We keep losing orders for small pick-and-place and indexing machines because we have no 200 W AC servo motor in the 60 mm frame size. I want one to sell to machine builders as a component, about 50,000 a year, mid-priced. It has to bolt on where their present motors sit: 60 mm square flange, 50 h7 register 3 mm high, four M5 screws on a 70 mm circle, and a plain 14 h6 shaft standing out 30 mm. Nothing longer than 110 mm behind the mounting face, nothing over 1.25 kg with leads. These axes start and stop all day, so keep the rotor's inertia under 0.2 kg cm².

Ratings: 0.637 N m continuous at 3000 rpm, 1.91 N m peak, hot as well as cold, and 4500 rpm top speed. The customer's amplifier gives three phases at up to 200 V, 2 A continuous and 6 A peak. The shaft must take 245 N sideways, 5 mm from its tip, plus 74 N along it either way, with 15,000 hours of bearing life at 3000 rpm. It needs a 2048-line incremental encoder on 5 V, which also reports a coarse rotor position at power-on. The encoder lead ends in a nine-way Mini-Universal MATE-N-LOK plug, the power lead in a hooded four-way one. No brake.

It works indoors at 0 to 40 °C, always bolted to an aluminium machine plate at least 250 mm square and 6 mm thick. IP42, apart from where the shaft comes out. We're a motor maker with our own presses, winding, machining, moulding and clean assembly, and we buy from foundries, forges, extruders, sintering and sheet-metal firms, rubber moulders, board houses and cable makers. Tooling is fine at this volume, hand fitting isn't.

## Design

**Torque inside a 60 mm square**

The flange fixes the width, so I start with what a rotor inside it must do. At 3000 rpm, 0.637 N m is 314 × 0.637 = 200 W. A rotor 25.7 mm across and 32 mm long has 2,580 mm² of surface, so rated torque asks for 0.637 / (0.01285 × 0.00258) = 19 kPa of shear at the gap, and peak torque three times that. That is reasonable for rare-earth magnets without a fan. Ferrite has about a third of the remanence and would want a stack near 96 mm, which takes the body to about 163 mm against a limit of 110.

An outer rotor gives more radius, but inertia kills it. A steel ring 52 mm outside, 46 inside and only 10 long weighs 36 g, and at a mean radius of 24.5 mm that is already 0.22 kg cm² without magnets. So the rotor goes inside. I take one sintered neodymium ring with eight poles on a 20 mm yoke that is part of the shaft. Ring and stack are 32 mm long, because at 30 mm the motor would give only 1.87 N m at 6 A once the magnet is at 100 °C, 2 % short of the peak. The ring contributes ½ × 47.6 g × (1.285² + 1.01²) cm² = 0.064 kg cm², and the whole rotor comes to 0.153.

At 4500 rpm the ring's own hoop stress is 7500 × 5.4² = 0.2 MPa, so it needs no binding. Peak torque puts 0.1 MPa on the glue. Heat is the real danger, because steel grows and the brittle ring doesn't. I use an elastic silicone in a 0.1 mm line, cured at 120 °C, hotter than the rotor should run.

The stator has twelve teeth with a coil on each. In a one-piece stator I would wind through openings at the bore, but near the bore the teeth stand only 3.0 mm apart, and a winding needle about 2 mm wide, which needs a free lane down the whole slot, would leave room there for one layer of wire on each side. So I split the iron. A star of teeth, joined by bridges 0.5 mm thick at the bore, takes ready-wound bobbins from outside, and a notched ring closes it. The bridges leak some flux, which the field calculation must include. Both are stamped from 0.5 mm electrical steel, sixty-four of each. Each has its own strip and die; nesting them is the first saving to look at later.

Each bobbin carries 60 turns of 0.425 mm wire, four coils to a phase. A mean turn is about 84 mm, so a phase has 20 m of wire and 2.4 ohms. Copper loss at 2 A is 3 × 2² × 2.4 = 29 W cold and about 38 W at 100 °C. The body's sides, 0.024 m², shed roughly 0.24 W/K in still air, which alone would mean a rise of 158 K. The machine plate must therefore take most of the heat, and everything between coil and flange has to conduct. The stator is shrunk into an aluminium frame and cast there in filled epoxy under vacuum.

**Frame, brackets and bearings**

A die-cast frame would need draft in a bore 42 mm deep, then extra stock to turn away. An extrusion has none, and brings the screw ways, corner recesses and a key groove for nothing. I saw it to 46.5 mm and bore it 54 mm, with a 0.5 mm step where the stator stops. The stator is 0.08 mm oversize. At 150 °C the frame has grown 23×10⁻⁶ × 130 × 54 = 0.16 mm, so the stator drops in. In service an 80 K rise takes back about 0.05 of the 0.08 mm, so a key on the ring carries the torque whatever the grip.

The brackets hold many features at several depths, so they are die cast in A380 and turned only on fits and faces. Four M3 × 55 screws clamp rear bracket, frame and front bracket together. At 1 kN each and a friction of 0.15 they hold 600 N at the joint, where peak torque asks for 63 N.

The side load acts 25 mm ahead of the flange. With bearing centres at 5.5 and 60 mm behind it, the front one carries 245 × 85 / 54.5 = 382 N and the rear one 137 N. A wave washer pushes the rear outer ring forward with 100 N, more than the 74 N thrust, so a push doesn't shift the rotor. A pull adds to it, and the front bearing then sees 174 N along the shaft. A 6002 would last under 9,000 hours like that. A 6202 carries 0.56 × 382 + 1.8 × 174 = 527 N for (7650 / 527)³ = 3,060 million turns, or about 17,000 hours, so I take it.

At the rear a 6000 is right for another reason. Its outside is 26 mm and the stator's bore 26.4, so the balanced rotor, with both bearings on, goes in from the front. A 6001, at 28 mm, would not pass. A spring plate with three screws then clamps the front outer ring. I estimate its force at 230 N or more, above the 174 N pull, but at about 860 MPa it is a hard-worked spring and its set needs testing.

The shaft is C45, turned and ground. The side load bends it most at the front bearing: 245 × 30.5 / 332 mm³ = 23 MPa. A notch factor of 4 at the grooves makes that 92, against about 250 for C45 in rotating bending. Even if the whole span were 13 mm thick it would bow by less than 0.005 mm, against a running gap of 0.35.

**Reading 38 µm lines on the motor's own shaft**

An encoder with its own bearings would have to fit, with its coupling, into the 43 mm left behind the rear bracket's 67 mm face, and the coupling would wind up at every start and stop. I build it on the motor shaft instead. On a 12.5 mm track radius, 2048 lines are 38 µm apart, and 4500 rpm gives 154 kHz, well inside a 500 kHz detector.

The glass disc is centred by its track on a turned hub and bonded. A moulded base, screwed to the rear bracket, carries the lamp and a glass mask 0.15 mm ahead of the disc; a shim under the hub sets that gap. Since the mask lies on the shaft side, a knock on the shaft end opens the gap. Three more tracks hold the coarse position. The board plugs onto the lamp's leads and comes off without unsoldering.

**Leads, assembly and service**

The coils' pins are soldered to a ring-shaped board, and the three live wires lie in the resin, which takes their pull. Earth goes to a tag on bare metal in the rear bracket. The wires leave through a rubber block that the rear bracket traps in a notch of the frame. The encoder lead has a crimped ferrule with a 10 mm flange behind an 8 mm notch. A flat gasket seals the moulded cover, and feet on the cover set its squeeze from 1 to 0.8 mm.

The order is: wind and close the stator, shrink it in, solder the ring, cast. Set the frame on the front bracket, put in the rotor from the front, screw down its plate, then fit the rear bracket. The encoder follows in clean air. With current holding the rotor at phase U, the hub is turned to the index and its screw tightened through the board's middle. Cover, plugs and label come last. The board can be changed in service. A potted stator can't be rewound, and new bearings mean setting the encoder again.

**Against the brief**

- Mounting face (register 49.99 × 3 mm, holes on 70 mm), plugs, 2048 lines on 5 V and no brake: met. Shaft: 13.995 mm and 30 mm out, but 15 mm thick for the first 3, which stays open until the buyer says whether customers' hubs reach in there. If they do, the front bearing, with its plate and circlip, and all behind it must move back 3 mm, which makes the motor 101.5 mm long. Coarse position at power-on: the disc has the tracks for it, but the lead has only three signal pairs. The board needs a driver that sends the tracks over them first, which isn't in the model yet; then to be tested.
- Length: met, 98.5 mm of 110. Mass: met, about 1.13 kg of 1.25, with leads.
- Inertia: met, 0.153 kg cm² against 0.2.
- Continuous torque: I estimate 0.75 N m at 2 A cold and 0.68 hot. That leaves 7 % when hot, or 13 W for iron loss and friction, which must be calculated, and is to be tested.
- Peak torque: met cold by calculation, with 2.17 N m at 6 A. Hot, 1.87 × 32 / 30 = 1.99 N m with the magnet at 100 °C is only 4 % over, so it isn't shown. The field must be computed with the weakest magnet, and the stack lengthened if that falls short; to be confirmed by test.
- 4500 rpm: back voltage is √3 × 0.373 × 471 / 3 = 101 V between lines, against 200 V. Met on voltage without load; under load the winding's inductance takes a share that still needs a figure.
- 245 N sideways and 74 N inward: met. 74 N outward: to be tested, since the front spring plate must then hold 174 N. 15,000 hours: by calculation about 17,000 at the front bearing and more at the rear, but the front one falls short if the washer presses with over 112 N, so the tolerances of washer and room must keep it below that; grease life to be tested.
- IP42, and temperature at 40 °C on the stated plate, including the encoder's: to be tested. The shaft has no seal, as allowed.
- 50,000 a year without hand fitting: every made piece has a tooled or automatic process, but the mask and disc need camera-guided stations, two shims are chosen by measurement and the hub's angle is set on each motor. Whether all that runs without hand work is to be tested. Price: not costed; that has to be done before release.

design.py (build123d, millimetres) builds the pieces and their assembly, and ends with product, the parts list, where each made piece names the folder of its shop programs. Its other words: bodies: what moves as one, the first standing still; joins: how the copies of a body hold; joints: a tree, each at 0 in the pose drawn; flexible: thin and springy; cables: drawn only; order: each copy with the way it comes from, and how far; show: about six seconds of the product at work; stands: false if it is held, hung or bolted down; mounted: what a wall, door or bench holds; in_place: wound, tied or threaded where it sits; yearly: how many are made in a year; spec: the ratings, loads, sizes and flows of such a product; drives: what moves each axis; tools: tool points with their payload. Part 1 of 2:

FILE: design.py
"""AC servo motor, 200 W, 60 mm flange, with a 2048-line incremental encoder.

The motor's pieces are built about the shaft: z runs rearward from the flange face,
and +y is the side of the nameplate and the leads.
"""
import math

from build123d import *


# ---- Outside
WIDTH = 60
FLANGE_T, FLANGE_R = 6, 4
PILOT_D, PILOT_H = 49.99, 3  # 50 h7, the mounting face of 60 mm servo motors
MOUNT_PCD, MOUNT_D = 70, 5.5  # four M5 screws
RECESS_R, RIB_R = 5.3, 2  # corner recesses for the screw heads, and their edges
FRAME_Z0, FRAME_Z1 = 14, 60.5
MOTOR_L, BODY_L = 64.5, 98.5
SHAFT_D, SHAFT_OUT = 13.995, 30  # 14 h6
LABEL_W, LABEL_L, LABEL_T, LABEL_R, LABEL_Z = 33, 21, 0.2, 1.5, 35
PORT_X, PORT_Y = 15.5, 26  # a screw way on each side of each recess
PORT_D, FRAME_PORT_D = 3.4, 3.8  # drilled, and extruded
LEAD_IN, SMALL_LEAD_IN = 0.5, 0.3

# ---- Screws; those in metal are set with thread-locker, and the earth screw has a spring washer
M3, M2_5 = (3, 0.5), (2.5, 0.45)  # size and pitch
FRAME_SCREW_L, FRAME_TAP_L, FRAME_DRILL_L = 55, 9.5, 11  # M3, through the frame into the front bracket
FRAME_HEAD_D, FRAME_HEAD_Z = 6, 62.5  # their counterbores in the rear bracket
PLATE_SCREW_L, PLATE_TAP_L, PLATE_DRILL_L = 6, 6, 7.5  # M2.5
HUB_SCREW_L, STUB_TAP_L, STUB_DRILL_L = 8, 6.5, 8  # M3
COVER_SCREW_L, BASE_SCREW_L, BOARD_SCREW_L, EARTH_SCREW_L = 35, 6, 6.5, 6

# ---- Die castings and frame
STOCK = 0.4  # left on faces that are machined
CAST_R, ROOT_R = 1, 0.5  # inside corners
DRAFT_OUT, DRAFT_IN = 1.5, 4  # the dies' draft
BORE_D, SHRINK_FIT = 54, 0.08  # H7; the frame takes the stator at 150 C
FRONT_BORE_D = 53  # H7; the stator stops on the step to it
KEY_W, KEY_H, KEY_PLAY = 3, 1, 0.3  # a key on the yoke lies in a groove of the frame, and takes the torque however hot they run
SPIGOT_PLAY, SPIGOT_ID, FRONT_SPIGOT_H, REAR_SPIGOT_H = 0.03, 50, 3.6, 2  # the brackets centre in those bores
FRONT_SPIGOT_D, SPIGOT_D, FRONT_SPIGOT_Z = FRONT_BORE_D - SPIGOT_PLAY, BORE_D - SPIGOT_PLAY, FRAME_Z0 + FRONT_SPIGOT_H
PILOT_RECESS_D, FRONT_SHOULDER_D, FRONT_BOSS_Z = 47, 30, 12.5
POCKET_R, POCKET_W, POCKET_ARC, POCKET_Z = 22.4, 4, 96, 3  # cored between the bearing plate's screws
RIB_CORE_D, RIB_CORE_Z = 4, 4.5  # cored in the ribs that take no screw
TAP_CORE_D, TAP_CORE_Z = 2.4, 9  # leads for the tap drill in the others
REAR_BOSS_D, REAR_BOSS_Z, REAR_WEB_Z = 31, 55.5, 62.5
SEAT_D, SEAT_Z, SEAT_HOLE_D = 45, 67, 20  # the encoder's seat on the rear bracket
EARTH_R, EARTH_ANGLE, EARTH_Z, EARTH_PAD = 20, 240, 61.5, (11, 7)  # the earth screw's land, far enough round to leave its wire slack
TAG_T, TAG_L, TAG_TURN, LOCK_WASHER_T = 0.3, 10.5, 110, 0.8  # the earth wire's tag

# ---- Bearings
FRONT_BEARING = (15, 21.4, 35, 11)  # 6202: bore, inner ring, outside, width
REAR_BEARING, REAR_BEARING_Z = (10, 15.1, 26, 8), 56  # 6000
SEAT_PLAY, JOURNAL_GRIP = 0.01, 0.005  # H7 and k5
PLATE_D, PLATE_ID, PLATE_T = 46.5, 26, 0.8  # a spring plate that clamps the front outer ring
PLATE_NIP = 0.3  # the ring, which may be 0.12 narrow, stands so far proud of the plate's seat
TONGUE_ARC, TONGUE_R, PLATE_RELIEF_D = 44, 1.5, 35.6  # it bears by a tongue midway between each two screws: 230 to 390 N, at 860 MPa
PLATE_PCD, PLATE_ANGLES, PLATE_HOLE = 40.5, (15, 135, 255), 2.9
WAVE_OD, WAVE_ID, WAVE_T, WAVES = 25.6, 21.4, 0.5, 3  # behind the rear outer ring
WAVE_H, WAVE_PRESS = 1.4, 0.6  # its room, and how far it is drawn into that ring: 100 N, so that the rated thrust of 74 N doesn't shift the rotor
CLIP_T, CLIP_SHIM = 1, (15, 21, 0.3)  # a shim, chosen from 0.1 to 0.6, shuts the front inner ring in between shoulder and circlip
REAR_FLOOR_Z = REAR_BEARING_Z + REAR_BEARING[3] + WAVE_H

# ---- Stator, split into a star of teeth and a yoke
SLOTS, STATOR_D, STATOR_BORE = 12, BORE_D + SHRINK_FIT, 26.4
SLOT_ANGLE = 360 / SLOTS
SHEET_T, SHEETS, STACK_Z0 = 0.5, 64, 18
STACK_L = SHEETS * SHEET_T
STACK_Z1, STACK_MID = STACK_Z0 + STACK_L, STACK_Z0 + STACK_L / 2
TOOTH_W, TOOTH_TIP, SLOT_FLOOR, SLOT_R = 4.2, 24.4, 13.7, 0.3
YOKE_FLAT, TIP_PLAY, TOOTH_PLAY = 23.8, 0.02, 0.05  # over and beside a tooth's tip; the yoke goes on at 150 C, with 0.035 more

# ---- Winding: a bobbin walls each coil off from the iron, film parts the phases, and resin, cast under vacuum, shuts every seam
WIRE_D, ENAMELLED_D = 0.425, 0.488  # grade 2, at its largest
TURNS, LAYERS = 60, 5  # laid 17, 15, 13, 9 and 6, with room for a sixth at the ends; 2.4 ohms a phase; 0.75 N m at 2 A and 2.17 N m at 6 A
BOBBIN_PLAY, BOBBIN_L, CHEEK_T, CHEEK_R = 0.05, 39.6, 0.8, 1
BOBBIN_R0, BOBBIN_R1 = SLOT_FLOOR + BOBBIN_PLAY, YOKE_FLAT - BOBBIN_PLAY
WINDOW_W, WINDOW_L = TOOTH_W + 2 * BOBBIN_PLAY, STACK_L + 0.4
TUBE_W, TUBE_L, TUBE_R = WINDOW_W + 2 * CHEEK_T, WINDOW_L + 2 * CHEEK_T, 1  # as thick as the cheeks
NOSE_W, NOSE_RAMP = 2, 2.3  # a nose ahead of each tooth leads the yoke's notch onto it
COIL_R0, COIL_R1, COIL_GAP = BOBBIN_R0 + CHEEK_T, BOBBIN_R1 - CHEEK_T, 0.4
COIL_BUILD = ENAMELLED_D * (1 + (LAYERS - 1) * math.sin(math.pi / 3))
SEPARATOR_W, SEPARATOR_L, SEPARATOR_T, SEPARATOR_R = 10.8, 40, 0.2, 1  # from the slot's floor to the yoke
TERMINAL_R, TERMINAL_ANGLE, TERMINAL_D, TERMINAL_L = 24.2, 7.5, 0.8, 5  # two pins are moulded into each bobbin
BLOCK_W, BLOCK_T, PILLAR_W, PILLAR_H = 8.8, 2.1, 2, 0.8  # their block stops the yoke, and its pillar carries the connection ring
RING_D, RING_ID, RING_T, RING_Z = 51.4, 34, 1, STACK_MID + BOBBIN_L / 2 + PILLAR_H
TERMINAL_HOLE, TERMINAL_Z = 1.1, RING_Z + RING_T + 0.4 - TERMINAL_L
LEAD_HOLE, LEAD_PAD_R, LEAD_PAD_ANGLES = 1.1, 19.3, {"U": 52, "V": 80, "W": 103}
RESIN_Z0, RESIN_Z1, RESIN_FRONT_D, RESIN_REAR_ID = 13, 57.2, 49.6, 33  # clear of both brackets
ANCHOR_Z, ANCHOR_ARC = 58.3, (40, 80)  # start and arc of the resin's pad, in which the live leads lie for 8 mm and more

# ---- Rotor
POLES, MAGNET_D = 8, 25.7  # one radially oriented ring, which gets its poles on the shaft
YOKE_D, GLUE = 20, 0.1  # an elastic glue line, cured hotter than the rotor runs, so that the warm shaft never stretches the brittle ring
COLLAR_D, COLLAR_Z1 = 19, 53  # the balance rings' seats; the front one is the bearing's shoulder too
BALANCE_D, BALANCE_T, BALANCE_GRIP = 24, 1.5, 0.04
JOURNAL_Z0, JOURNAL_Z1, REAR_SHOULDER_D = -3, 65, 13
CLIP_GROOVE_D, GROOVE_W, RELIEF = 14.3, 1.1, 0.2  # for DIN 471 15 x 1, and the grinding reliefs
STUB_D, STUB_Z = 7.997, 73.5  # 8 h5, for the encoder's hub
CENTRE_D = 3.5  # centre holes for grinding

# ---- Encoder: the light passes mask and disc, whose chrome sides face each other, and then meets the detector
SHIM_D, SHIM_ID, SHIM_T = 6, 3, 0.5  # under the hub; chosen in steps of 0.05 from the measured heights, it sets the optical gap
HUB_FLOOR_Z = STUB_Z + SHIM_T
HUB_D, HUB_BORE, HUB_Z0, HUB_Z1 = 12, 8.005, 69, 79  # 8 H6: 0.007 off centre at most
HUB_FLANGE_D, HUB_HOLE, HUB_HEAD_D, HUB_HEAD_Z = 15, 3.4, 6.2, 76.5
DISC_D, DISC_ID, DISC_T, DISC_Z = 30, 12.4, 1, 76.5  # the bore is wide, for the track to be centred to 0.005 before the glue is cured
TRACK_R, OPTICAL_GAP = 12.5, 0.15  # 0.1 when hot; the mask lies ahead of the disc, so that a blow on the shaft opens the gap
MASK_W, MASK_L, MASK_T = 8, 6, 0.5  # set to the shaft's axis within 0.01 on the fitted base, and glued there
MASK_Z = DISC_Z - OPTICAL_GAP - MASK_T
DETECTOR_W, DETECTOR_L, DETECTOR_T, DETECTOR_PITCH = 10, 7.6, 1.6, 1.27  # its cells are 0.3 larger all round than the mask's windows
BOARD_D, BOARD_T, BOARD_Z, BOARD_ID = 43, 1.6, 80, 6.5  # the driver reaches the hub's screw through its middle
BASE_D, BASE_T, BASE_ID, BASE_PILOT_H, BASE_PLAY, BASE_FLAT_Y = 45, 2, 16, 1.2, 0.2, 19
BASE_WALL_R, BASE_WALLS = 20.3, ((220, 35), (285, 35), (40, 20), (120, 20))  # start and arc; the lead comes in between the short ones
BASE_SCREW_R, BUSH_D, BUSH_ID, BUSH_GRIP = 19, 4, 2.7, 0.1  # the base's screws bear on steel bushes
POST_R, POST_D, POST_HOLE, POST_DEPTH, POST_ANGLE = 18.5, 5, 1.8, 9, 45
PEG_D, PEG_POST_D, PEG_HOLE, BOARD_HOLE = 1.4, 3, 1.6, 2.4
LAMP_D, LAMP_RIM_D, LAMP_Z, LAMP_H, LAMP_RIM_T = 4.7, 5.4, 69.5, 5.5, 0.5  # TO-46 can with a lens
LAMP_PITCH, LAMP_LEAD_D, LAMP_LEAD_R, LAMP_HOLE = 2.54, 0.45, 18, 0.8
LAMP_SOCKET_H, LAMP_LEAD_IN, LAMP_MOUTH_D = 4.2, 3, 1.6  # the board plugs onto the lamp's leads
TOWER_W, TOWER_L = 9, 7.6  # it holds the lamp, and carries the mask
GUIDE_W, GUIDE_L, GUIDE_Z, GUIDE_SLOT = 6.4, 4, 75, (3.2, 1)  # its slot keeps those leads under the socket's mouths
SOCKET_W, SOCKET_L, SOCKET_H, SOCKET_Y, SOCKET_PITCH = 14.5, 4.25, 4.05, 15, 1.25  # JST GH
BOARD_PLUG_W, BOARD_PLUG_L, BOARD_PLUG_H, SOCKET_FLOOR, BOARD_PLUG_GRIP = 12.5, 2.8, 5.7, 1.6, 0.06

# ---- Encoder cover
DRAFT = 1  # on mouldings
GASKET_T, GASKET_SQUEEZED, GASKET_BORE = 1, 0.8, SEAT_D + 2 * ROOT_R
GASKET_NOTCH, FOOT_D = 3.2, 2.8  # at each screw a foot of the cover stands on the bracket, and sets the squeeze
COVER_Z = MOTOR_L + GASKET_SQUEEZED
COVER_STEP, COVER_R = 0.25, 1
COVER_POCKET_D, COVER_HEAD_Z = 6.4, 93.5
COVER_WALL, COVER_INSIDE_R, COVER_BOSS_D, COVER_HOLE, COVER_CORE_D = 2, 0.8, 6.6, 2.9, 3.9

# ---- Lead outlets
CABLE_D, CABLE_Z = 6, 70.5
GROMMET_LIP_D, GROMMET_LIP_T = 11.5, 1.3
CORE_D, GROMMET_D, GROMMET_SQUEEZE, GROMMET_PLAY = 0.9, 8, 0.4, 0.2
LEAD_D, LEAD_PITCH, LEAD_Z = 1.7, 3, 57
SLEEVE_D = 7.5
OUTLET_W, OUTLET_H, OUTLET_Z, OUTLET_R = 14, 4, 55, 1
RIM_W, RIM_T, RIM_Z = 16, 0.8, 54
NOTCH_W, NOTCH_Z, NOTCH_R, NOTCH_DEPTH = 14, 55, 2.25, 6
OUTLET_LIP, OUTLET_LIP_T, OUTLET_LIP_Z, OUTLET_SQUEEZE = 1.7, 1.1, 56, 0.5
FERRULE_L, FERRULE_T, FERRULE_FLANGE_D = 5, 0.4, 10  # crimped on the jacket and its folded-back braid; its flange is wider than the cover's notch
CRIMP_DEPTH, CRIMP_W, CRIMP_AT = 0.5, 1.4, (1.9, 3.7)  # two beads
JACKET_IN, CORE_RISER_Y = 20, 22.8
GROMMET_IN = WIDTH / 2 - COVER_STEP - COVER_WALL - GROMMET_PLAY - GROMMET_LIP_T

# ---- Plugs: Mini-Universal MATE-N-LOK
ENCODER_ROWS, POWER_ROWS = 3, 2  # as many contacts in each row
PIN_PITCH, SILO_W, SILO_L, CAVITY_D = 4.14, 3.6, 10, 2.4
PLUG_W, PLUG_L, PLUG_R = 14.2, 26, 0.6
LATCH_W, LATCH_T, LATCH_GAP, LATCH_Z0, LATCH_Z1 = 5, 1.4, 1.4, 7, 21
PIN_D, PIN_L, CRIMP_L, PIN_Z = 1.2, 17, 9, 8
BOOT_WALL, BOOT_BOX_L, BOOT_CONE_L, BOOT_NECK_L, BOOT_NECK_WALL = 1.6, 14, 10, 12, 1.1
BOOT_LAP, BOOT_GRIP = 4, 0.5  # stretched over the plug's back
BOOT_L = BOOT_BOX_L + BOOT_CONE_L + BOOT_NECK_L
BOOT_NECK_D = CABLE_D + 2 * BOOT_NECK_WALL
TIE_W, TIE_T, TIE_HEAD, TIE_AT, TIE_TURN = 2.5, 1, (5, 4.7, 3.6), 5, -75
SHELL_W, SHELL_H, SHELL_L = 27, 23, 24
SHELL_WALL, SHELL_NOSE = 2, 12
GLAND_D, GLAND_PITCH, GLAND_THREAD_L = 18.6, 1.41, 7  # PG11
GLAND_AF, GLAND_H, GLAND_HEX, GLAND_NECK, GLAND_SEAL_D = 22, 25, 6, 18.2, 14.2

AXIS_Z = 40
ENCODER_PLUG_POSE = (45.5, -95), -12, 12, 13  # place, yaw, dip, roll
POWER_PLUG_POSE = (30, 113), 155, 29, -11
ENCODER_LOOP = [(69.5, -45, 43.5), (66, -55, 59.5), (67.5, -48, 80.5), (80.5, -28.5, 90.5), (90.5, -15.5, 91.5), (111.5, 11, 91), (126, 30.5, 83.5),
                (134, 45, 62), (129, 47, 40.5), (113, 39, 21.5), (104.5, 32, 14), (89.5, 17.5, 5), (72, -5, 4), (65.5, -24.5, 9), (60, -41, 15)]
SLEEVE_MOUTH, SLEEVE_HEADING = (76.5, -32, 75.5), (0, 0.97, 0.24)
SLEEVE_WRAP = [(74, 0, 77.5), (69, 28, 68), (61, 38, 40), (51.5, 28.5, 12), (41, 0, 3.8), (29.5, -28.5, 12), (18.5, -38, 40),
               (13.5, -28, 68), (13, 0, 77.5), (13.5, 28, 72.5), (15, 62, 55)]
BARE_WIRES = {  # U, V, W and earth, between the outlet and the sleeve
    "red": [(61.5, -50, 50), (66.5, -60.5, 59), (75.5, -52, 71.5)],
    "white": [(62.5, -50.5, 48), (66.5, -62.5, 59), (72, -54.5, 72.5)],
    "blue": [(63, -49.5, 45), (69, -59, 54.5), (76.5, -53.5, 67)],
    "green": [(63, -50, 42), (70, -59, 52), (75, -54, 63)]}
EARTH_LOOP = [(-21.5, 1.5, 59.5), (-17, 11, 60), (-10.5, 15.5, 60.8)]  # in the motor
EARTH_RUN, EARTH_RISE = 7.5, 2.5  # under the spigot, and out of the resin
BEND = 3.2  # the tightest bend of a wire, in diameters
CORE_COLOURS = ("blue", "dark blue", "yellow", "dark yellow", "green", "dark green", "grey", "red", "orange")

ON_FLOOR = (Align.CENTER, Align.CENTER, Align.MIN)
QUARTERS = (0, 90, 180, 270)
SLOT_TURNS = [k * SLOT_ANGLE for k in range(SLOTS)]


def tan(degrees):
    return math.tan(math.radians(degrees))


def polar(radius, degrees):
    return radius * math.cos(math.radians(degrees)), radius * math.sin(math.radians(degrees))


def pinwheel(x, y):
    """A point and its three copies, a quarter turn apart."""
    return [(x, y), (-y, x), (-x, -y), (y, -x)]


COVER_PORTS, FRAME_PORTS = pinwheel(PORT_X, PORT_Y), pinwheel(-PORT_X, PORT_Y)
MOUNT_HOLES = pinwheel(*polar(MOUNT_PCD / 2, 45))
PLATE_SCREWS = [polar(PLATE_PCD / 2, angle) for angle in PLATE_ANGLES]
BASE_SCREWS = [(BASE_SCREW_R, 0), (-BASE_SCREW_R, 0)]
POSTS = [polar(POST_R, POST_ANGLE + turn) for turn in (0, 180)]
PEGS = [polar(POST_R, -POST_ANGLE + turn) for turn in (0, 180)]
LAMP_LEADS = [(side * LAMP_PITCH / 2, -LAMP_LEAD_R) for side in (-1, 1)]
TERMINALS = [polar(TERMINAL_R, side * TERMINAL_ANGLE) for side in (-1, 1)]
EARTH_AT = polar(EARTH_R, EARTH_ANGLE)
LEAD_XS = [(1.5 - k) * LEAD_PITCH for k in range(4)]  # U, V, W, earth


def half_section(*points):
    """A closed outline of (radius, z) points, to be revolved about z."""
    with BuildSketch(Plane.XZ) as outline:
        Polygon(*points, align=None)
    return outline.sketch


def body_outline(z, inset=0, edge_r=RIB_R):
    """The body's square section with its four corner recesses, drawn inset from the frame's."""
    corner = MOUNT_HOLES[0][0] - RECESS_R - inset + WIDTH / 4
    with BuildSketch(Plane.XY.offset(z)) as outline:
        Rectangle(WIDTH - 2 * inset, WIDTH - 2 * inset)
        with Locations(*pinwheel(corner, corner)):
            RectangleRounded(WIDTH / 2, WIDTH / 2, RECESS_R + inset, mode=Mode.SUBTRACT)
        fillet([v for v in outline.vertices() if max(abs(v.X), abs(v.Y)) > WIDTH / 2 - inset - 0.01], edge_r)
    return outline.sketch


def drafted(outline, height, angle):
    """An outline raised along z, its sides leaning in by the draft angle."""
    with BuildPart() as prism:
        extrude(outline, amount=height)
        draft(prism.faces().filter_by(Axis.Z, reverse=True), Plane.XY.offset(outline.center().Z), angle)
    return prism.part


def plain_ring(bore, outside, height):
    with BuildPart() as ring:
        Cylinder(outside / 2, height, align=ON_FLOOR)
        Hole(bore / 2)
    return ring.part


def tapped_hole(size, pitch, thread_l, drill_l):
    """A blind thread from z = 0 down, with its tap drill's point."""
    core = (size - pitch) / 2
    with BuildPart() as hole:
        revolve(half_section((0, 0), (size / 2, 0), (size / 2, -thread_l), (core, -thread_l), (core, -drill_l), (0, -drill_l - core * tan(20))), Axis.Z)
    return hole.part


def rings(builder, z, above, below):
    """The whole circles about the axis at z, between two radii."""
    return builder.edges().filter_by(GeomType.CIRCLE).filter_by(lambda e: e.is_closed and abs(e.arc_center.Z - z) < 0.01 and above < e.radius < below)


# ------------------------------------------------------------------ housing
def front_pockets():
    """What the rear die cores out: between the bearing plate's screws, and in each rib."""
    with BuildPart() as pockets:
        with BuildSketch(Plane.XY.offset(FRONT_BOSS_Z)):
            for angle in PLATE_ANGLES:
                SlotArc(CenterArc((0, 0), POCKET_R, angle + 60 - POCKET_ARC / 2, POCKET_ARC, mode=Mode.PRIVATE), POCKET_W)
        extrude(amount=POCKET_Z - FRONT_BOSS_Z, taper=DRAFT_IN)
        fillet(pockets.faces().group_by(Axis.Z)[0].edges(), CAST_R)
        for ports, d, z in ((COVER_PORTS, RIB_CORE_D, RIB_CORE_Z), (FRAME_PORTS, TAP_CORE_D, TAP_CORE_Z)):
            with Locations(*[(x, y, z) for x, y in ports]):
                Cone(d / 2 - (FRAME_Z0 - z) * tan(DRAFT_IN), d / 2, FRAME_Z0 + STOCK - z, align=ON_FLOOR)
            fillet(pockets.faces().filter_by(Axis.Z).filter_by_position(Axis.Z, z - 0.01, z + 0.01).edges(), ROOT_R)
    return pockets.part


def front_casting():
    """The front bracket as it leaves the die, parted at the flange's face."""
    seat, lean = FRONT_BEARING[2] / 2, tan(DRAFT_IN)
    with BuildPart() as casting:
        with BuildSketch(Plane.XY.offset(-STOCK), mode=Mode.PRIVATE) as flange:
            RectangleRounded(WIDTH, WIDTH, FLANGE_R)
        add(drafted(flange.sketch, FLANGE_T + STOCK, DRAFT_OUT))
        add(drafted(body_outline(-STOCK), FRAME_Z0 + 2 * STOCK, DRAFT_OUT))
        with BuildSketch(Plane.XY.offset(-STOCK)):  # pilot
            Circle(PILOT_D / 2 + STOCK + PILOT_H * lean)
        extrude(amount=-PILOT_H, taper=DRAFT_IN)
        with BuildSketch(Plane.XY.offset(FRAME_Z0 + STOCK)):  # spigot
            Circle(FRONT_SPIGOT_D / 2 + STOCK + FRONT_SPIGOT_H * lean)
        extrude(amount=FRONT_SPIGOT_H, taper=DRAFT_IN)
        revolve(half_section(  # pilot recess, bearing seat and the room for the coil ends
            (0, -PILOT_H - STOCK), (PILOT_RECESS_D / 2 - STOCK, -PILOT_H - STOCK), (PILOT_RECESS_D / 2 - STOCK - PILOT_H * lean, -STOCK),
            (seat - 0.25, -STOCK), (seat - 0.8, FRONT_BEARING[3] - STOCK), (FRONT_SHOULDER_D / 2 + 0.2, FRONT_BEARING[3] - STOCK),
            (FRONT_SHOULDER_D / 2, FRONT_BOSS_Z), (SPIGOT_ID / 2, FRONT_BOSS_Z),
            (SPIGOT_ID / 2 + (FRONT_SPIGOT_Z + STOCK - FRONT_BOSS_Z) * lean, FRONT_SPIGOT_Z + STOCK), (0, FRONT_SPIGOT_Z + STOCK)), Axis.Z, mode=Mode.SUBTRACT)
        for z, above in ((-STOCK, seat), (FRONT_BEARING[3] - STOCK, seat - 1), (FRONT_BOSS_Z, seat), (FRAME_Z0 + STOCK, seat)):
            fillet(rings(casting, z, above, WIDTH / 2), ROOT_R)
        add(front_pockets(), mode=Mode.SUBTRACT)
        with BuildSketch(Plane.XY.offset(FLANGE_T)):  # cored leads for the mounting holes
            with Locations(*MOUNT_HOLES):
                Circle(MOUNT_D / 2 - 0.25)
        extrude(amount=-FLANGE_T - STOCK, taper=DRAFT_IN, mode=Mode.SUBTRACT)
    return casting.part


def make_front_bracket():
    seat, pilot, spigot, c = (FRONT_BEARING[2] + SEAT_PLAY) / 2, PILOT_D / 2, FRONT_SPIGOT_D / 2, LEAD_IN
    with BuildPart() as bracket:
        add(front_casting())
        revolve(half_section(  # flange face, pilot and bearing seat, turned in one holding on the finished spigot
            (0, -5), (WIDTH, -5), (WIDTH, 0), (pilot, 0), (pilot, c - PILOT_H), (pilot - c, -PILOT_H), (PILOT_RECESS_D / 2, -PILOT_H),
            (PILOT_RECESS_D / 2, PLATE_NIP), (seat + c, PLATE_NIP), (seat, PLATE_NIP + c), (seat, FRONT_BEARING[3]), (0, FRONT_BEARING[3])), Axis.Z, mode=Mode.SUBTRACT)
        revolve(half_section(  # spigot: it centres the frame
            (0, FRONT_SPIGOT_Z), (spigot - c, FRONT_SPIGOT_Z), (spigot, FRONT_SPIGOT_Z - c), (spigot, FRAME_Z0), (WIDTH, FRAME_Z0),
            (WIDTH, FRONT_SPIGOT_Z + 2), (0, FRONT_SPIGOT_Z + 2)), Axis.Z, mode=Mode.SUBTRACT)
        with Locations(*MOUNT_HOLES):
            Cylinder(MOUNT_D / 2, FLANGE_T, align=ON_FLOOR, mode=Mode.SUBTRACT)
        with Locations(*[(x, y, FRAME_Z0) for x, y in FRAME_PORTS]):
            add(tapped_hole(*M3, FRAME_TAP_L, FRAME_DRILL_L), mode=Mode.SUBTRACT)
        with Locations(*[(x, y, PLATE_NIP) for x, y in PLATE_SCREWS]):
            add(tapped_hole(*M2_5, PLATE_TAP_L, PLATE_DRILL_L), rotation=(180, 0, 0), mode=Mode.SUBTRACT)
    return bracket.part


def key_outline(play=0):
    """The yoke's key, or with play the frame's groove for it."""
    with BuildSketch() as outline:
        RectangleRounded(KEY_W + play, BORE_D / 2 + KEY_H + play, 0.4, align=(Align.CENTER, Align.MAX))
    return outline.sketch


def make_frame():
    bore, front, c = BORE_D / 2, FRONT_BORE_D / 2, LEAD_IN
    with BuildPart() as frame:
        extrude(body_outline(FRAME_Z0), amount=FRAME_Z1 - FRAME_Z0)
        revolve(half_section(
            (0, FRAME_Z0), (front + c, FRAME_Z0), (front, FRAME_Z0 + c), (front, STACK_Z0), (bore, STACK_Z0), (bore, FRAME_Z1 - c),
            (bore + c, FRAME_Z1), (0, FRAME_Z1)), Axis.Z, mode=Mode.SUBTRACT)
        extrude(key_outline(KEY_PLAY), amount=FRAME_Z1, mode=Mode.SUBTRACT)
        with Locations(Plane.XY.offset(FRAME_Z1)):
            with Locations(*COVER_PORTS, *FRAME_PORTS):
                Hole(FRAME_PORT_D / 2)
        extrude(notch_outline(WIDTH / 2), amount=NOTCH_DEPTH, mode=Mode.SUBTRACT)
    return frame.part


def notch_outline(y, more=0):
    """The notch for the power outlet, open at the frame's rear end, and larger by more all round; it faces the axis."""
    with BuildSketch(Plane.XZ.offset(-y)) as outline:
        with Locations((0, NOTCH_Z - more)):
            Rectangle(NOTCH_W + 2 * more, FRAME_Z1 - NOTCH_Z + 2 * more, align=(Align.CENTER, Align.MIN))
        fillet(outline.vertices().group_by(Axis.Y)[0], NOTCH_R + more)
    return outline.sketch


def rear_casting():
    """The rear bracket as it leaves the die, parted at the front of its rim."""
    seat, lean = REAR_BEARING[2] / 2, tan(DRAFT_IN)
    parting, tip = FRAME_Z1 - STOCK, FRAME_Z1 - REAR_SPIGOT_H - STOCK
    with BuildPart() as casting:
        add(drafted(body_outline(parting), MOTOR_L - parting, DRAFT_OUT + 1))
        with BuildSketch(Plane.XY.offset(MOTOR_L)):  # encoder seat
            Circle(SEAT_D / 2)
        extrude(amount=SEAT_Z + STOCK - MOTOR_L, taper=DRAFT_IN)
        with BuildSketch(Plane.XY.offset(parting)):  # spigot
            Circle(SPIGOT_D / 2 + STOCK + REAR_SPIGOT_H * lean)
        extrude(amount=-REAR_SPIGOT_H, taper=DRAFT_IN)
        with BuildSketch(Plane.XY.offset(tip)):  # room for the wires
            Circle(SPIGOT_ID / 2)
        extrude(amount=REAR_WEB_Z - tip, taper=DRAFT_IN + 1, mode=Mode.SUBTRACT)
        with BuildSketch(Plane.XY.offset(REAR_WEB_Z)):  # bearing boss
            Circle(REAR_BOSS_D / 2 + (REAR_WEB_Z - REAR_BOSS_Z) * lean)
        extrude(amount=REAR_BOSS_Z - REAR_WEB_Z, taper=DRAFT_IN)
        fillet(rings(casting, REAR_WEB_Z, seat, WIDTH / 2), CAST_R)
        with BuildSketch(Plane.XY.offset(REAR_WEB_Z)):  # land for the earth tag
            with Locations(EARTH_AT):
                Rectangle(*EARTH_PAD, rotation=EARTH_ANGLE)
        extrude(amount=EARTH_Z - REAR_WEB_Z, taper=15)
        revolve(half_section(
            (0, REAR_BOSS_Z), (seat - 0.25, REAR_BOSS_Z), (seat - 0.8, REAR_FLOOR_Z - STOCK), (SEAT_HOLE_D / 2 - 0.25, REAR_FLOOR_Z - STOCK),
            (SEAT_HOLE_D / 2 - 0.55, SEAT_Z + STOCK), (0, SEAT_Z + STOCK)), Axis.Z, mode=Mode.SUBTRACT)
        for z in (parting, MOTOR_L, REAR_FLOOR_Z - STOCK):
            fillet(rings(casting, z, seat - 1, WIDTH / 2), ROOT_R)
    return casting.part


def make_rear_bracket():
    seat, spigot, hole, c = (REAR_BEARING[2] + SEAT_PLAY) / 2, SPIGOT_D / 2, SEAT_HOLE_D / 2, LEAD_IN
    tip = FRAME_Z1 - REAR_SPIGOT_H
    with BuildPart() as bracket:
        add(rear_casting())
        revolve(half_section(  # spigot, turned in one holding with the bearing seat
            (SPIGOT_ID / 2 - 1, tip - 1), (WIDTH, tip - 1), (WIDTH, FRAME_Z1), (spigot, FRAME_Z1), (spigot, tip + c), (spigot - c, tip),
            (SPIGOT_ID / 2 - 1, tip)), Axis.Z, mode=Mode.SUBTRACT)
        revolve(half_section(  # bearing seat, the encoder's pilot hole and its seat
            (0, REAR_BOSS_Z), (seat + c, REAR_BOSS_Z), (seat, REAR_BOSS_Z + c), (seat, REAR_FLOOR_Z), (hole, REAR_FLOOR_Z), (hole, SEAT_Z),
            (SEAT_D, SEAT_Z), (SEAT_D, SEAT_Z + 1), (0, SEAT_Z + 1)), Axis.Z, mode=Mode.SUBTRACT)
        with Locations(Plane.XY.offset(MOTOR_L)):
            with Locations(*FRAME_PORTS):
                CounterBoreHole(PORT_D / 2, FRAME_HEAD_D / 2, MOTOR_L - FRAME_HEAD_Z)
            with Locations(*COVER_PORTS):
                Hole(M2_5[0] / 2)
        with Locations(Plane.XY.offset(SEAT_Z)):
            with Locations(*BASE_SCREWS):
                Hole(M2_5[0] / 2)
            with Locations(EARTH_AT):
                Hole(M3[0] / 2)
    return bracket.part


def sector(z, inner, outer, start, arc):
    """Part of a ring about the axis."""
    with BuildSketch(Plane.XY.offset(z)) as outline:
        with BuildLine():
            for radius in (inner, outer):
                CenterArc((0, 0), radius, start, arc)
            for angle in (start, start + arc):
                Line(polar(inner, angle), polar(outer, angle))
        make_face()
    return outline.sketch


def make_bearing_plate():
    """Beside each screw it is cut back clear of the bearing, so that its rim is the spring."""
    relief = 360 / len(PLATE_ANGLES) - TONGUE_ARC
    with BuildPart() as plate:
        with BuildSketch() as flat:
            Circle(PLATE_D / 2)
            Circle(PLATE_ID / 2, mode=Mode.SUBTRACT)
            for angle in PLATE_ANGLES:
                add(sector(0, PLATE_ID / 2 - 1, PLATE_RELIEF_D / 2, angle - relief / 2, relief), mode=Mode.SUBTRACT)
            fillet([v for edge in flat.edges().filter_by(GeomType.LINE) for v in edge.vertices()], TONGUE_R)
            with Locations(*PLATE_SCREWS):
                Circle(PLATE_HOLE / 2, mode=Mode.SUBTRACT)
        extrude(amount=PLATE_T)
    return plate.part


def make_nameplate():
    with BuildPart() as plate:
        with BuildSketch():
            RectangleRounded(LABEL_W, LABEL_L, LABEL_R)
        extrude(amount=LABEL_T)
    return plate.part


# ------------------------------------------------------------------ stator
def star_outline():
    with BuildSketch() as star:
        RegularPolygon(SLOT_FLOOR, SLOTS, major_radius=False)
        with PolarLocations(0, SLOTS):
            Rectangle(TOOTH_TIP, TOOTH_W, align=(Align.MIN, Align.CENTER))
        fillet([v for v in star.vertices() if math.hypot(v.X, v.Y) < COIL_R0], SLOT_R)
    return star.sketch


def make_tooth_lamination():
    """Twelve teeth, held together by thin bridges at the bore."""
    with BuildPart() as sheet:
        with BuildSketch():
            add(star_outline())
            Circle(STATOR_BORE / 2, mode=Mode.SUBTRACT)
        extrude(amount=SHEET_T)
    return sheet.part


def make_yoke_lamination():
    """The ring that closes the teeth's flux; their tips key into its notches."""
    with BuildPart() as sheet:
        with BuildSketch():
            Circle(STATOR_D / 2)
            add(key_outline())
            RegularPolygon(YOKE_FLAT, SLOTS, major_radius=False, rotation=SLOT_ANGLE / 2, mode=Mode.SUBTRACT)
            with PolarLocations(0, SLOTS):
                Rectangle(TOOTH_TIP + TIP_PLAY, TOOTH_W + 2 * TOOTH_PLAY, align=(Align.MIN, Align.CENTER), mode=Mode.SUBTRACT)
        extrude(amount=SHEET_T)
    return sheet.part


def coil_width(radius):
    """A coil and its bobbin may fill their twelfth of the circle, less the gap to their neighbours."""
    return 2 * radius * tan(SLOT_ANGLE / 2) - COIL_GAP / math.cos(math.radians(SLOT_ANGLE / 2))


def coil_section(radius, build=0):
    """The bobbin's tube, with so much wire on it."""
    with BuildSketch(Plane.YZ.offset(radius)) as section:
        RectangleRounded(TUBE_W + 2 * build, TUBE_L + 2 * build, TUBE_R + build)
    return section.sketch


def bobbin_blank():
    """Tube, two cheeks, the terminals' block and the nose, for the tooth that points along +x."""
    end, window, crest = BOBBIN_L / 2, WINDOW_L / 2, TOOTH_TIP - 2 * BOBBIN_PLAY
    with BuildPart() as blank:
        extrude(coil_section(COIL_R0), amount=COIL_R1 - COIL_R0)
        for radius in (BOBBIN_R0, COIL_R1):
            with BuildSketch(Plane.YZ.offset(radius)):
                RectangleRounded(coil_width(radius), BOBBIN_L, CHEEK_R)
            extrude(amount=CHEEK_T)
        with BuildSketch(Plane.YZ.offset(COIL_R1)):
            with Locations((0, window)):
                Rectangle(BLOCK_W, end - window, align=(Align.CENTER, Align.MIN))
                Rectangle(PILLAR_W, end - window + PILLAR_H, align=(Align.CENTER, Align.MIN))
        extrude(amount=BLOCK_T)
        with BuildSketch(Plane.YZ.offset(BOBBIN_R1)):
            Polygon((-NOSE_W / 2, -end), (NOSE_W / 2, -end), (TOOTH_W / 2, -window), (-TOOTH_W / 2, -window), align=None)
        extrude(amount=crest - BOBBIN_R1)
        with BuildSketch(Plane.XZ):  # lead-in for the yoke
            Polygon((BOBBIN_R1 - CHEEK_T / 2, -end), (crest, -end), (crest, NOSE_RAMP - end), align=None)
        extrude(amount=BLOCK_W, both=True, mode=Mode.SUBTRACT)
    return blank.part


def winding_room(reach):
    """Between the cheeks; it widens to both sides, for draft."""
    lean = reach * tan(DRAFT / 2)
    with BuildPart() as room:
        with BuildSketch():
            Polygon((COIL_R0, 0), (COIL_R0 - lean, -reach), (COIL_R1 + lean, -reach), (COIL_R1, 0), (COIL_R1 + lean, reach), (COIL_R0 - lean, reach), align=None)
        extrude(amount=BOBBIN_L / 2 + PILLAR_H, both=True)
        extrude(coil_section(0), amount=2 * COIL_R1, mode=Mode.SUBTRACT)
    return room.part


def make_terminal_pin():
    with BuildPart() as pin:
        Cylinder(TERMINAL_D / 2, TERMINAL_L, align=ON_FLOOR)
        chamfer(pin.faces().sort_by(Axis.Z)[-1].edges(), SMALL_LEAD_IN)
    return pin.part


def bobbin_pins():
    return [Pos(x, y, TERMINAL_Z - STACK_MID) * make_terminal_pin() for x, y in TERMINALS]


def make_bobbin():
    with BuildPart() as bobbin:
        add(bobbin_blank())
        add(winding_room(BLOCK_W), mode=Mode.SUBTRACT)
        with BuildSketch(Plane.YZ.offset((BOBBIN_R0 + BOBBIN_R1) / 2)):
            Rectangle(WINDOW_W, WINDOW_L)
        extrude(amount=BLOCK_W, both=True, taper=-DRAFT / 2, mode=Mode.SUBTRACT)
        add(bobbin_pins(), mode=Mode.SUBTRACT)
    return bobbin.part


def make_coil():
    """The winding of one tooth; it thins toward the bore, and each tail is wrapped round its pin."""
    least = (coil_width(COIL_R0) - TUBE_W) / 2
    full = COIL_R0 + (COIL_BUILD - least) / tan(SLOT_ANGLE / 2)
    riser, top = COIL_R1 - WIRE_D, (BOBBIN_L + PILLAR_H) / 2
    with BuildPart() as coil:
        loft([coil_section(COIL_R0, least), coil_section(full, COIL_BUILD), coil_section(COIL_R1, COIL_BUILD)], ruled=True)
        extrude(coil_section(0), amount=TOOTH_TIP, mode=Mode.SUBTRACT)
        for x, y in TERMINALS:
            with BuildLine() as tail:
                FilletPolyline((riser, y, TUBE_L / 2 + WIRE_D), (riser, y, top), (x, y, top), radius=WIRE_D)
            with BuildSketch(Plane.XY.offset(TUBE_L / 2 + WIRE_D)):
                with Locations((riser, y)):
                    Circle(WIRE_D / 2)
            sweep(path=tail.line)
            with Locations((x, y, top)):
                Cylinder(TERMINAL_D / 2 + WIRE_D, PILLAR_H - 0.2)
                Cylinder(TERMINAL_D / 2, PILLAR_H, mode=Mode.SUBTRACT)
    return coil.part


def make_phase_separator():
    """Film in the middle of a slot; it passes between the cheeks of both bobbins, and stands out past both coils."""
    with BuildPart() as separator:
        with BuildSketch():
            RectangleRounded(SEPARATOR_W, SEPARATOR_L, SEPARATOR_R)
        extrude(amount=SEPARATOR_T)
    return separator.part


IN_SLOT = Rot(0, 0, SLOT_ANGLE / 2) * Pos(SLOT_FLOOR + SEPARATOR_W / 2, SEPARATOR_T / 2) * Rot(90, 0, 0)


def make_connection_ring():
    """The board that links the coils into three phases and their star point."""
    with BuildPart() as ring:
        with BuildSketch():
            Circle(RING_D / 2)
            Circle(RING_ID / 2, mode=Mode.SUBTRACT)
            with PolarLocations(TERMINAL_R, 2 * SLOTS, start_angle=TERMINAL_ANGLE):
                Circle(TERMINAL_HOLE / 2, mode=Mode.SUBTRACT)
            with Locations(*[polar(LEAD_PAD_R, angle) for angle in LEAD_PAD_ANGLES.values()]):
                Circle(LEAD_HOLE / 2, mode=Mode.SUBTRACT)
        extrude(amount=RING_T)
    return ring.part


def lead_arc(k):
    """The way of a power wire inward from the outlet: to its pad, or for earth up and out of the resin."""
    mouth = Vector(LEAD_XS[k], BORE_D / 2, LEAD_Z)
    ends = [*[(*polar(LEAD_PAD_R, angle), LEAD_Z) for angle in LEAD_PAD_ANGLES.values()], mouth + Vector(0, -EARTH_RUN, EARTH_RISE)]
    return Edge.make_tangent_arc(mouth, (0, -1, 0), ends[k])


def make_stator_resin():
    """Cast in the frame round a mandrel, between two plugs. It also soaks the coils and fills the fits round teeth and key"""
    bore, front, rear, c = STATOR_BORE / 2, RESIN_FRONT_D / 2, RESIN_REAR_ID / 2, LEAD_IN
    with BuildPart() as tooth:
        add([bobbin_blank(), make_coil(), *bobbin_pins()])
    separator = IN_SLOT * make_phase_separator()
    with BuildPart() as resin:
        revolve(half_section((bore, RESIN_Z0), (front - c, RESIN_Z0), (front, RESIN_Z0 + c), (front, STACK_Z0), (bore, STACK_Z0)), Axis.Z)
        with BuildSketch(Plane.XY.offset(STACK_Z0)):  # slots
            RegularPolygon(YOKE_FLAT, SLOTS, major_radius=False, rotation=SLOT_ANGLE / 2)
            add(star_outline(), mode=Mode.SUBTRACT)
        extrude(amount=STACK_L)
        revolve(half_section((bore, STACK_Z1), (BORE_D / 2, STACK_Z1), (BORE_D / 2, RESIN_Z1), (rear, RESIN_Z1), (rear, RING_Z), (bore, RING_Z)), Axis.Z)
        extrude(sector(RESIN_Z1, rear, BORE_D / 2, *ANCHOR_ARC), amount=ANCHOR_Z - RESIN_Z1, dir=(0, 0, 1))
        add([Pos(0, 0, RING_Z) * plain_ring(RING_ID, RING_D, RING_T), make_power_outlet()], mode=Mode.SUBTRACT)
        with Locations((0, 0, STACK_MID)):
            with PolarLocations(0, SLOTS):
                add([tooth.part, separator], mode=Mode.SUBTRACT)
        for way in map(lead_arc, range(len(LEAD_XS))):
            with BuildSketch(Plane(way @ 0, z_dir=way % 0)):
                Circle(LEAD_D / 2)
            sweep(path=way, mode=Mode.SUBTRACT)
    return resin.part


# ------------------------------------------------------------------ rotor
SHAFT_STEPS = [  # diameter, from, to
    (SHAFT_D, -SHAFT_OUT, JOURNAL_Z0),
    (FRONT_BEARING[0] + JOURNAL_GRIP, JOURNAL_Z0 + LEAD_IN, FRONT_BEARING[3]),
    (COLLAR_D + BALANCE_GRIP, FRONT_BEARING[3], STACK_Z0),
    (YOKE_D, STACK_Z0, STACK_Z1),
    (COLLAR_D + BALANCE_GRIP, STACK_Z1, COLLAR_Z1),
    (REAR_SHOULDER_D, COLLAR_Z1, REAR_BEARING_Z),
    (REAR_BEARING[0] + JOURNAL_GRIP, REAR_BEARING_Z, JOURNAL_Z1),
    (STUB_D, JOURNAL_Z1, STUB_Z)]
SHAFT_GROOVES = [  # diameter, from: the circlip's groove, and a relief at each bearing's shoulder
    (CLIP_GROOVE_D, -CLIP_SHIM[2] - CLIP_T),
    (FRONT_BEARING[0] - 2 * RELIEF, FRONT_BEARING[3] - GROOVE_W),
    (REAR_BEARING[0] - 2 * RELIEF, REAR_BEARING_Z)]
SHAFT_PLAIN = (SHAFT_STEPS[1][0], YOKE_D, REAR_SHOULDER_D)  # steps without a chamfer; a cone leads onto the front journal


def make_shaft():
    with BuildPart() as shaft:
        with BuildSketch(Plane.XZ) as profile:
            Polygon((0, -SHAFT_OUT), *[(d / 2, z) for d, *ends in SHAFT_STEPS for z in ends], (0, STUB_Z), align=None)
            corners = [(d / 2, z0 if z0 < STACK_Z0 else z1) for d, z0, z1 in SHAFT_STEPS if d not in SHAFT_PLAIN]
            chamfer([v for v in profile.vertices() if any(math.dist((v.X, v.Y), corner) < 0.001 for corner in corners)], SMALL_LEAD_IN)
            for d, z in SHAFT_GROOVES:
                with Locations((d / 2, z)):
                    Rectangle(1, GROOVE_W, align=Align.MIN, mode=Mode.SUBTRACT)
        revolve(axis=Axis.Z)
        centre = half_section((0, 0), (CENTRE_D / 2, 0), (0, CENTRE_D / 2 / tan(30)))
        revolve(Pos(0, 0, -SHAFT_OUT) * centre, Axis.Z, mode=Mode.SUBTRACT)
        revolve(Pos(0, 0, STUB_Z) * Rot(180, 0, 0) * centre, Axis.Z, mode=Mode.SUBTRACT)
        with Locations((0, 0, STUB_Z)):
            add(tapped_hole(*M3, STUB_TAP_L, STUB_DRILL_L), mode=Mode.SUBTRACT)
    return shaft.part


def make_magnet():
    with BuildPart() as magnet:
        Cylinder(MAGNET_D / 2, STACK_L, align=ON_FLOOR)
        Hole(YOKE_D / 2 + GLUE)
        chamfer(magnet.edges().filter_by(GeomType.CIRCLE), SMALL_LEAD_IN)
    return magnet.part


def make_balance_ring():
    with BuildPart() as ring:
        with BuildSketch():
            Circle(BALANCE_D / 2)
            Circle(COLLAR_D / 2, mode=Mode.SUBTRACT)
        extrude(amount=BALANCE_T)
        chamfer(ring.faces().sort_by(Axis.Z)[-1].inner_wires()[0].edges(), SMALL_LEAD_IN)  # goes on first, and clears the shoulder's root
    return ring.part


def inner_ring(bearing):
    bore, shoulder, _, width = bearing
    with BuildPart() as ring:
        Cylinder(shoulder / 2, width, align=ON_FLOOR)
        Hole(bore / 2)
        chamfer(ring.edges().filter_by(GeomType.CIRCLE).group_by(SortBy.RADIUS)[0], 0.3)
    return ring.part


def outer_ring(bearing):
    """With its shields, which lie a little below its faces."""
    bore, shoulder, outside, width = bearing
    with BuildPart() as ring:
        Cylinder(outside / 2, width, align=ON_FLOOR)
        chamfer(ring.edges().filter_by(GeomType.CIRCLE), 0.3)
        with Locations((0, 0, 0), (0, 0, width)):
            Cylinder(outside / 2 - (outside - bore) / 7, 0.6, mode=Mode.SUBTRACT)
        Hole(shoulder / 2 + 0.05)
    return ring.part


def make_front_bearing_inner_ring():
    return inner_ring(FRONT_BEARING)


def make_front_bearing_outer_ring():
    return outer_ring(FRONT_BEARING)


def make_rear_bearing_inner_ring():
    return inner_ring(REAR_BEARING)


def make_rear_bearing_outer_ring():
    return outer_ring(REAR_BEARING)


def make_wave_washer():
    wave = (WAVE_H + WAVE_PRESS - WAVE_T) / 2
    rims = [Edge.make_spline([(*polar(d / 2, a), wave + wave * math.cos(math.radians(WAVES * a))) for a in range(0, 360, 10)], periodic=True) for d in (WAVE_ID, WAVE_OD)]
    with BuildPart() as washer:
        extrude(Face.make_surface_from_curves(*rims), amount=WAVE_T, dir=(0, 0, 1))
    return washer.part


def make_bearing_shim():
    return plain_ring(*CLIP_SHIM)


def make_circlip(back=2.2, lug_h=3.6, lug_w=3.4, gap=3.3, hole=1.7):
    """DIN 471 15 x 1, sprung into its groove."""
    inner, across = CLIP_GROOVE_D / 2, gap / 2 + lug_w / 2
    with BuildPart() as ring:
        with BuildSketch() as flat:
            with Locations((0, 0.2 * back)):
                Circle(inner + 0.8 * back)
            with Locations((-across, -0.6 * inner), (across, -0.6 * inner)):
                Rectangle(lug_w, inner + lug_h, align=(Align.CENTER, Align.MAX))
            Circle(inner + lug_h, mode=Mode.INTERSECT)
            Circle(inner, mode=Mode.SUBTRACT)
            Rectangle(gap, inner + 2 * lug_h, align=(Align.CENTER, Align.MAX), mode=Mode.SUBTRACT)
            fillet(flat.vertices(), 0.15 * back)
            down = math.sqrt((inner + lug_h - hole) ** 2 - across**2)
            with Locations((-across, -down), (across, -down)):
                Circle(hole / 2, mode=Mode.SUBTRACT)
        extrude(amount=CLIP_T)
    return ring.part


# ------------------------------------------------------------------ encoder
def make_encoder_hub():
    """Bore, sleeve and the disc's shoulder face one way, so that one chucking cuts them all."""
    c, shoulder = SMALL_LEAD_IN, DISC_Z + DISC_T
    with BuildPart() as hub:
        revolve(half_section(
            (HUB_BORE / 2 + c, HUB_Z0), (HUB_D / 2 - c, HUB_Z0), (HUB_D / 2, HUB_Z0 + c), (HUB_D / 2, shoulder), (HUB_FLANGE_D / 2, shoulder),
            (HUB_FLANGE_D / 2, HUB_Z1), (HUB_HEAD_D / 2, HUB_Z1), (HUB_HEAD_D / 2, HUB_HEAD_Z), (HUB_HOLE / 2, HUB_HEAD_Z),
            (HUB_HOLE / 2, HUB_FLOOR_Z), (HUB_BORE / 2, HUB_FLOOR_Z), (HUB_BORE / 2, HUB_Z0 + c)), Axis.Z)
    return hub.part


def make_hub_shim():
    return plain_ring(SHIM_ID, SHIM_D, SHIM_T)


def make_code_disc():
    with BuildPart() as disc:
        Cylinder(DISC_D / 2, DISC_T, align=ON_FLOOR)
        Hole(DISC_ID / 2)
        chamfer(disc.edges().filter_by(GeomType.CIRCLE).group_by(SortBy.RADIUS)[0], 0.2)
    return disc.part


def lamp_room():
    """The stepped hole for the lamp, and the way of its leads through the floor of the base and up the guide."""
    floor, step = SEAT_Z + BASE_T, LAMP_Z + LAMP_RIM_T
    with BuildPart() as room:
        with Locations((0, -TRACK_R, step)):
            Cone(LAMP_RIM_D / 2 + 0.3, LAMP_RIM_D / 2 + 0.2, step - SEAT_Z + BASE_PILOT_H, align=(Align.CENTER, Align.CENTER, Align.MAX))
            Cone(LAMP_D / 2 + 0.1, LAMP_D / 2 + 0.02, MASK_Z - step, align=ON_FLOOR)
        with BuildSketch(Plane.XY.offset(SEAT_Z)):
            with Locations((0, -TRACK_R)):
                Rectangle(LAMP_PITCH + 1.5, LAMP_LEAD_R + 1 - TRACK_R, align=(Align.CENTER, Align.MAX))
        extrude(amount=floor - SEAT_Z, taper=DRAFT)
        with BuildSketch(Plane.XY.offset(GUIDE_Z)):
            with Locations((0, -LAMP_LEAD_R)):
                Rectangle(*GUIDE_SLOT)
        extrude(amount=floor - GUIDE_Z, taper=-3 * DRAFT)
    return room.part

def make_encoder_base():
    """A floor with a pilot, the tower for lamp and mask, and walls whose posts carry the board. It stays on the rear bracket for good."""
    floor, lean = SEAT_Z + BASE_T, (BOARD_Z - SEAT_Z - BASE_T) * tan(DRAFT)
    with BuildPart() as base:
        with BuildSketch(Plane.XY.offset(floor)):
            Circle(BASE_D / 2)
        extrude(amount=-BASE_T, taper=DRAFT)
        with BuildSketch(Plane.XY.offset(floor)):  # room for the lead's ferrule
            with Locations((0, BASE_FLAT_Y)):
                RectangleRounded(FERRULE_FLANGE_D, FERRULE_FLANGE_D, 1, align=(Align.CENTER, Align.MIN))
        extrude(amount=-BASE_T, mode=Mode.SUBTRACT)
        with Locations((0, 0, SEAT_Z - BASE_PILOT_H)):
            Cylinder((SEAT_HOLE_D - BASE_PLAY) / 2, BASE_PILOT_H, align=ON_FLOOR)
        chamfer(base.faces().sort_by(Axis.Z)[0].edges(), SMALL_LEAD_IN)
        with BuildSketch(Plane.XY.offset(floor)):
            for start, arc in BASE_WALLS:
                SlotArc(CenterArc((0, 0), BASE_WALL_R, start, arc, mode=Mode.PRIVATE), BASE_T)
        extrude(amount=BOARD_Z - floor, taper=DRAFT)
        with Locations(*[(x, y, floor) for x, y in POSTS]):
            Cone(POST_D / 2 + lean, POST_D / 2, BOARD_Z - floor, align=ON_FLOOR)
        with Locations(*[(x, y, floor) for x, y in PEGS]):
            Cone(PEG_POST_D / 2 + lean, PEG_POST_D / 2, BOARD_Z - floor, align=ON_FLOOR)
        with Locations(*[(x, y, BOARD_Z) for x, y in PEGS]):
            Cylinder(PEG_D / 2, BOARD_T, align=ON_FLOOR)
        chamfer(base.faces().filter_by(Axis.Z).group_by(Axis.Z)[-1].edges(), SMALL_LEAD_IN)
        for radius, width, length, top in ((TRACK_R, TOWER_W, TOWER_L, MASK_Z), (LAMP_LEAD_R, GUIDE_W, GUIDE_L, GUIDE_Z)):
            with BuildSketch(Plane.XY.offset(floor)):
                with Locations((0, -radius)):
                    RectangleRounded(width, length, 1)
            extrude(amount=top - floor, taper=DRAFT)
        add(lamp_room(), mode=Mode.SUBTRACT)
        with BuildSketch(Plane.XY.offset(floor)):
            Circle(BASE_ID / 2)
        extrude(amount=-BASE_T - BASE_PILOT_H, taper=DRAFT, mode=Mode.SUBTRACT)
        with Locations(*[(x, y, floor) for x, y in BASE_SCREWS]):
            Hole((BUSH_D - BUSH_GRIP) / 2, BASE_T)
        with BuildSketch(Plane.XY.offset(BOARD_Z)):
            with Locations(*POSTS):
                Circle(POST_HOLE / 2)
        extrude(amount=-POST_DEPTH, taper=DRAFT / 2, mode=Mode.SUBTRACT)
    return base.part


def make_base_bush():
    with BuildPart() as bush:
        add(plain_ring(BUSH_ID, BUSH_D, BASE_T))
        chamfer(bush.faces().sort_by(Axis.Z)[0].outer_wire().edges(), 0.15)
    return bush.part


def make_encoder_lamp():
    """Its leads are formed down, outward and up into the socket under the board."""
    low, top, reach = SEAT_Z + BASE_T / 2 - LAMP_Z, BOARD_Z - LAMP_SOCKET_H + LAMP_LEAD_IN - LAMP_Z, TRACK_R - LAMP_LEAD_R
    with BuildPart() as lamp:
        Cylinder(LAMP_D / 2, LAMP_H, align=ON_FLOOR)
        fillet(lamp.faces().sort_by(Axis.Z)[-1].edges(), 1.8)
        Cylinder(LAMP_RIM_D / 2, LAMP_RIM_T, align=ON_FLOOR)
        for x, _ in LAMP_LEADS:
            with BuildLine() as lead:
                FilletPolyline((x, 0, 0), (x, 0, low), (x, reach, low), (x, reach, top), radius=0.8)
            with BuildSketch():
                with Locations((x, 0)):
                    Circle(LAMP_LEAD_D / 2)
            sweep(path=lead.line)
    return lamp.part


def make_lamp_socket():
    """Two turned contacts in a strip; their mouths look down, and their tails pass through the board. Their spring fingers lie on the leads"""
    contact = LAMP_LEAD_D / 2
    with BuildPart() as socket:
        Box(2 * LAMP_PITCH, LAMP_PITCH, LAMP_SOCKET_H, align=ON_FLOOR)
        with GridLocations(LAMP_PITCH, 0, 2, 1):
            Cylinder(LAMP_HOLE / 2 - 0.15, LAMP_SOCKET_H + BOARD_T + 1, align=ON_FLOOR)
            Cylinder(contact, LAMP_LEAD_IN + 0.6, align=ON_FLOOR, mode=Mode.SUBTRACT)
            Cone(LAMP_MOUTH_D / 2, contact, LAMP_MOUTH_D / 2, align=ON_FLOOR, mode=Mode.SUBTRACT)
    return socket.part


def make_encoder_board():
    with BuildPart() as board:
        with BuildSketch():
            Circle(BOARD_D / 2)
            Circle(BOARD_ID / 2, mode=Mode.SUBTRACT)
            for places, d in ((POSTS, BOARD_HOLE), (PEGS, PEG_HOLE), (LAMP_LEADS, LAMP_HOLE)):
                with Locations(*places):
                    Circle(d / 2, mode=Mode.SUBTRACT)
        extrude(amount=BOARD_T)
    return board.part


def make_detector():
    """A leadless ceramic package; its window looks down."""
    with BuildPart() as detector:
        Box(DETECTOR_W, DETECTOR_L, DETECTOR_T, align=ON_FLOOR)
        Box(MASK_W - 2, MASK_L - 1.5, 0.1, align=ON_FLOOR, mode=Mode.SUBTRACT)
    return detector.part


def make_mask():
    with BuildPart() as mask:
        Box(MASK_W, MASK_L, MASK_T, align=ON_FLOOR)
    return mask.part


def board_plug_outline(z, grip=0):
    """The rib at one end keys the plug."""
    with BuildSketch(Plane.XY.offset(z)) as outline:
        Rectangle(BOARD_PLUG_W + grip, BOARD_PLUG_L + grip)
        with Locations((BOARD_PLUG_W / 2, BOARD_PLUG_L / 4)):
            Rectangle(0.8, 0.8)
    return outline.sketch


def make_board_socket():
    with BuildPart() as socket:
        Box(SOCKET_W, SOCKET_L, SOCKET_H, align=ON_FLOOR)
        extrude(board_plug_outline(SOCKET_FLOOR), amount=SOCKET_H, mode=Mode.SUBTRACT)
    return socket.part


def make_board_plug():
    with BuildPart() as plug:
        extrude(board_plug_outline(0, BOARD_PLUG_GRIP), amount=BOARD_PLUG_H)
        with Locations((0, 0, BOARD_PLUG_H)):
            with GridLocations(SOCKET_PITCH, 0, len(CORE_COLOURS), 1):
                Hole(CORE_D / 2 + 0.05, 2)
    return plug.part


# ------------------------------------------------------------------ cover and seals
def corner_outline(z, d):
    """Round about a cover screw, and open toward the side and the corner recess."""
    with BuildSketch(Plane.XY.offset(z)) as outline:
        with Locations((PORT_X - d / 2, PORT_Y - d / 2)):
            RectangleRounded(d + RECESS_R, d + RECESS_R, d / 2, align=Align.MIN)
    return outline.sketch


def corner_pocket(z0, z1, d):
    return drafted(corner_outline(z0, d), z1 - z0, -DRAFT)


def grommet_outline(y, d):
    """Round about the encoder lead, and straight to the cover's mouth; it faces the axis."""
    with BuildSketch(Plane.XZ.offset(-y)) as outline:
        with Locations((0, CABLE_Z)):
            Circle(d / 2)
            Rectangle(d, d, align=(Align.CENTER, Align.MAX))
        with Locations((0, COVER_Z)):
            Rectangle(2 * d, 2 * d, align=(Align.CENTER, Align.MAX), mode=Mode.SUBTRACT)
    return outline.sketch


def upright_creases(part):
    """The sharp edges that run along z."""
    def is_sharp(edge):
        one, other = (face.normal_at(edge @ 0.5) for face in part.faces() if edge in face.edges())
        return one.get_angle(other) > 20

    return part.edges().filter_by(lambda e: e.bounding_box().size.Z > COVER_WALL and is_sharp(e))


def cover_room():
    """The inside of the cover, with the cored ways of its screws."""
    roof, floor = BODY_L - COVER_WALL, COVER_HEAD_Z - COVER_WALL
    with BuildPart() as room:
        add(drafted(body_outline(COVER_Z, COVER_STEP + COVER_WALL, RIB_R - 0.3), roof - COVER_Z, DRAFT))
        with PolarLocations(0, 4):  # screw bosses, and the walls of the pockets
            add(corner_pocket(COVER_Z, roof, COVER_BOSS_D), mode=Mode.SUBTRACT)
            add(corner_pocket(floor, roof, COVER_POCKET_D + 2 * COVER_WALL), mode=Mode.SUBTRACT)
        fillet(upright_creases(room.part), COVER_INSIDE_R)
        fillet(room.faces().sort_by(Axis.Z)[-1].edges(), ROOT_R)
        with Locations(*[(x, y, COVER_Z) for x, y in COVER_PORTS]):
            Cone(COVER_CORE_D / 2, COVER_HOLE / 2, COVER_HEAD_Z - COVER_Z, align=ON_FLOOR)
    return room.part


def cover_skin():
    with BuildPart() as skin:
        add(drafted(body_outline(COVER_Z, COVER_STEP), BODY_L - COVER_Z, DRAFT))
        fillet(skin.faces().sort_by(Axis.Z)[-1].edges(), COVER_R)
        with PolarLocations(0, 4):
            add(corner_pocket(COVER_HEAD_Z, BODY_L, COVER_POCKET_D), mode=Mode.SUBTRACT)
    return skin.part
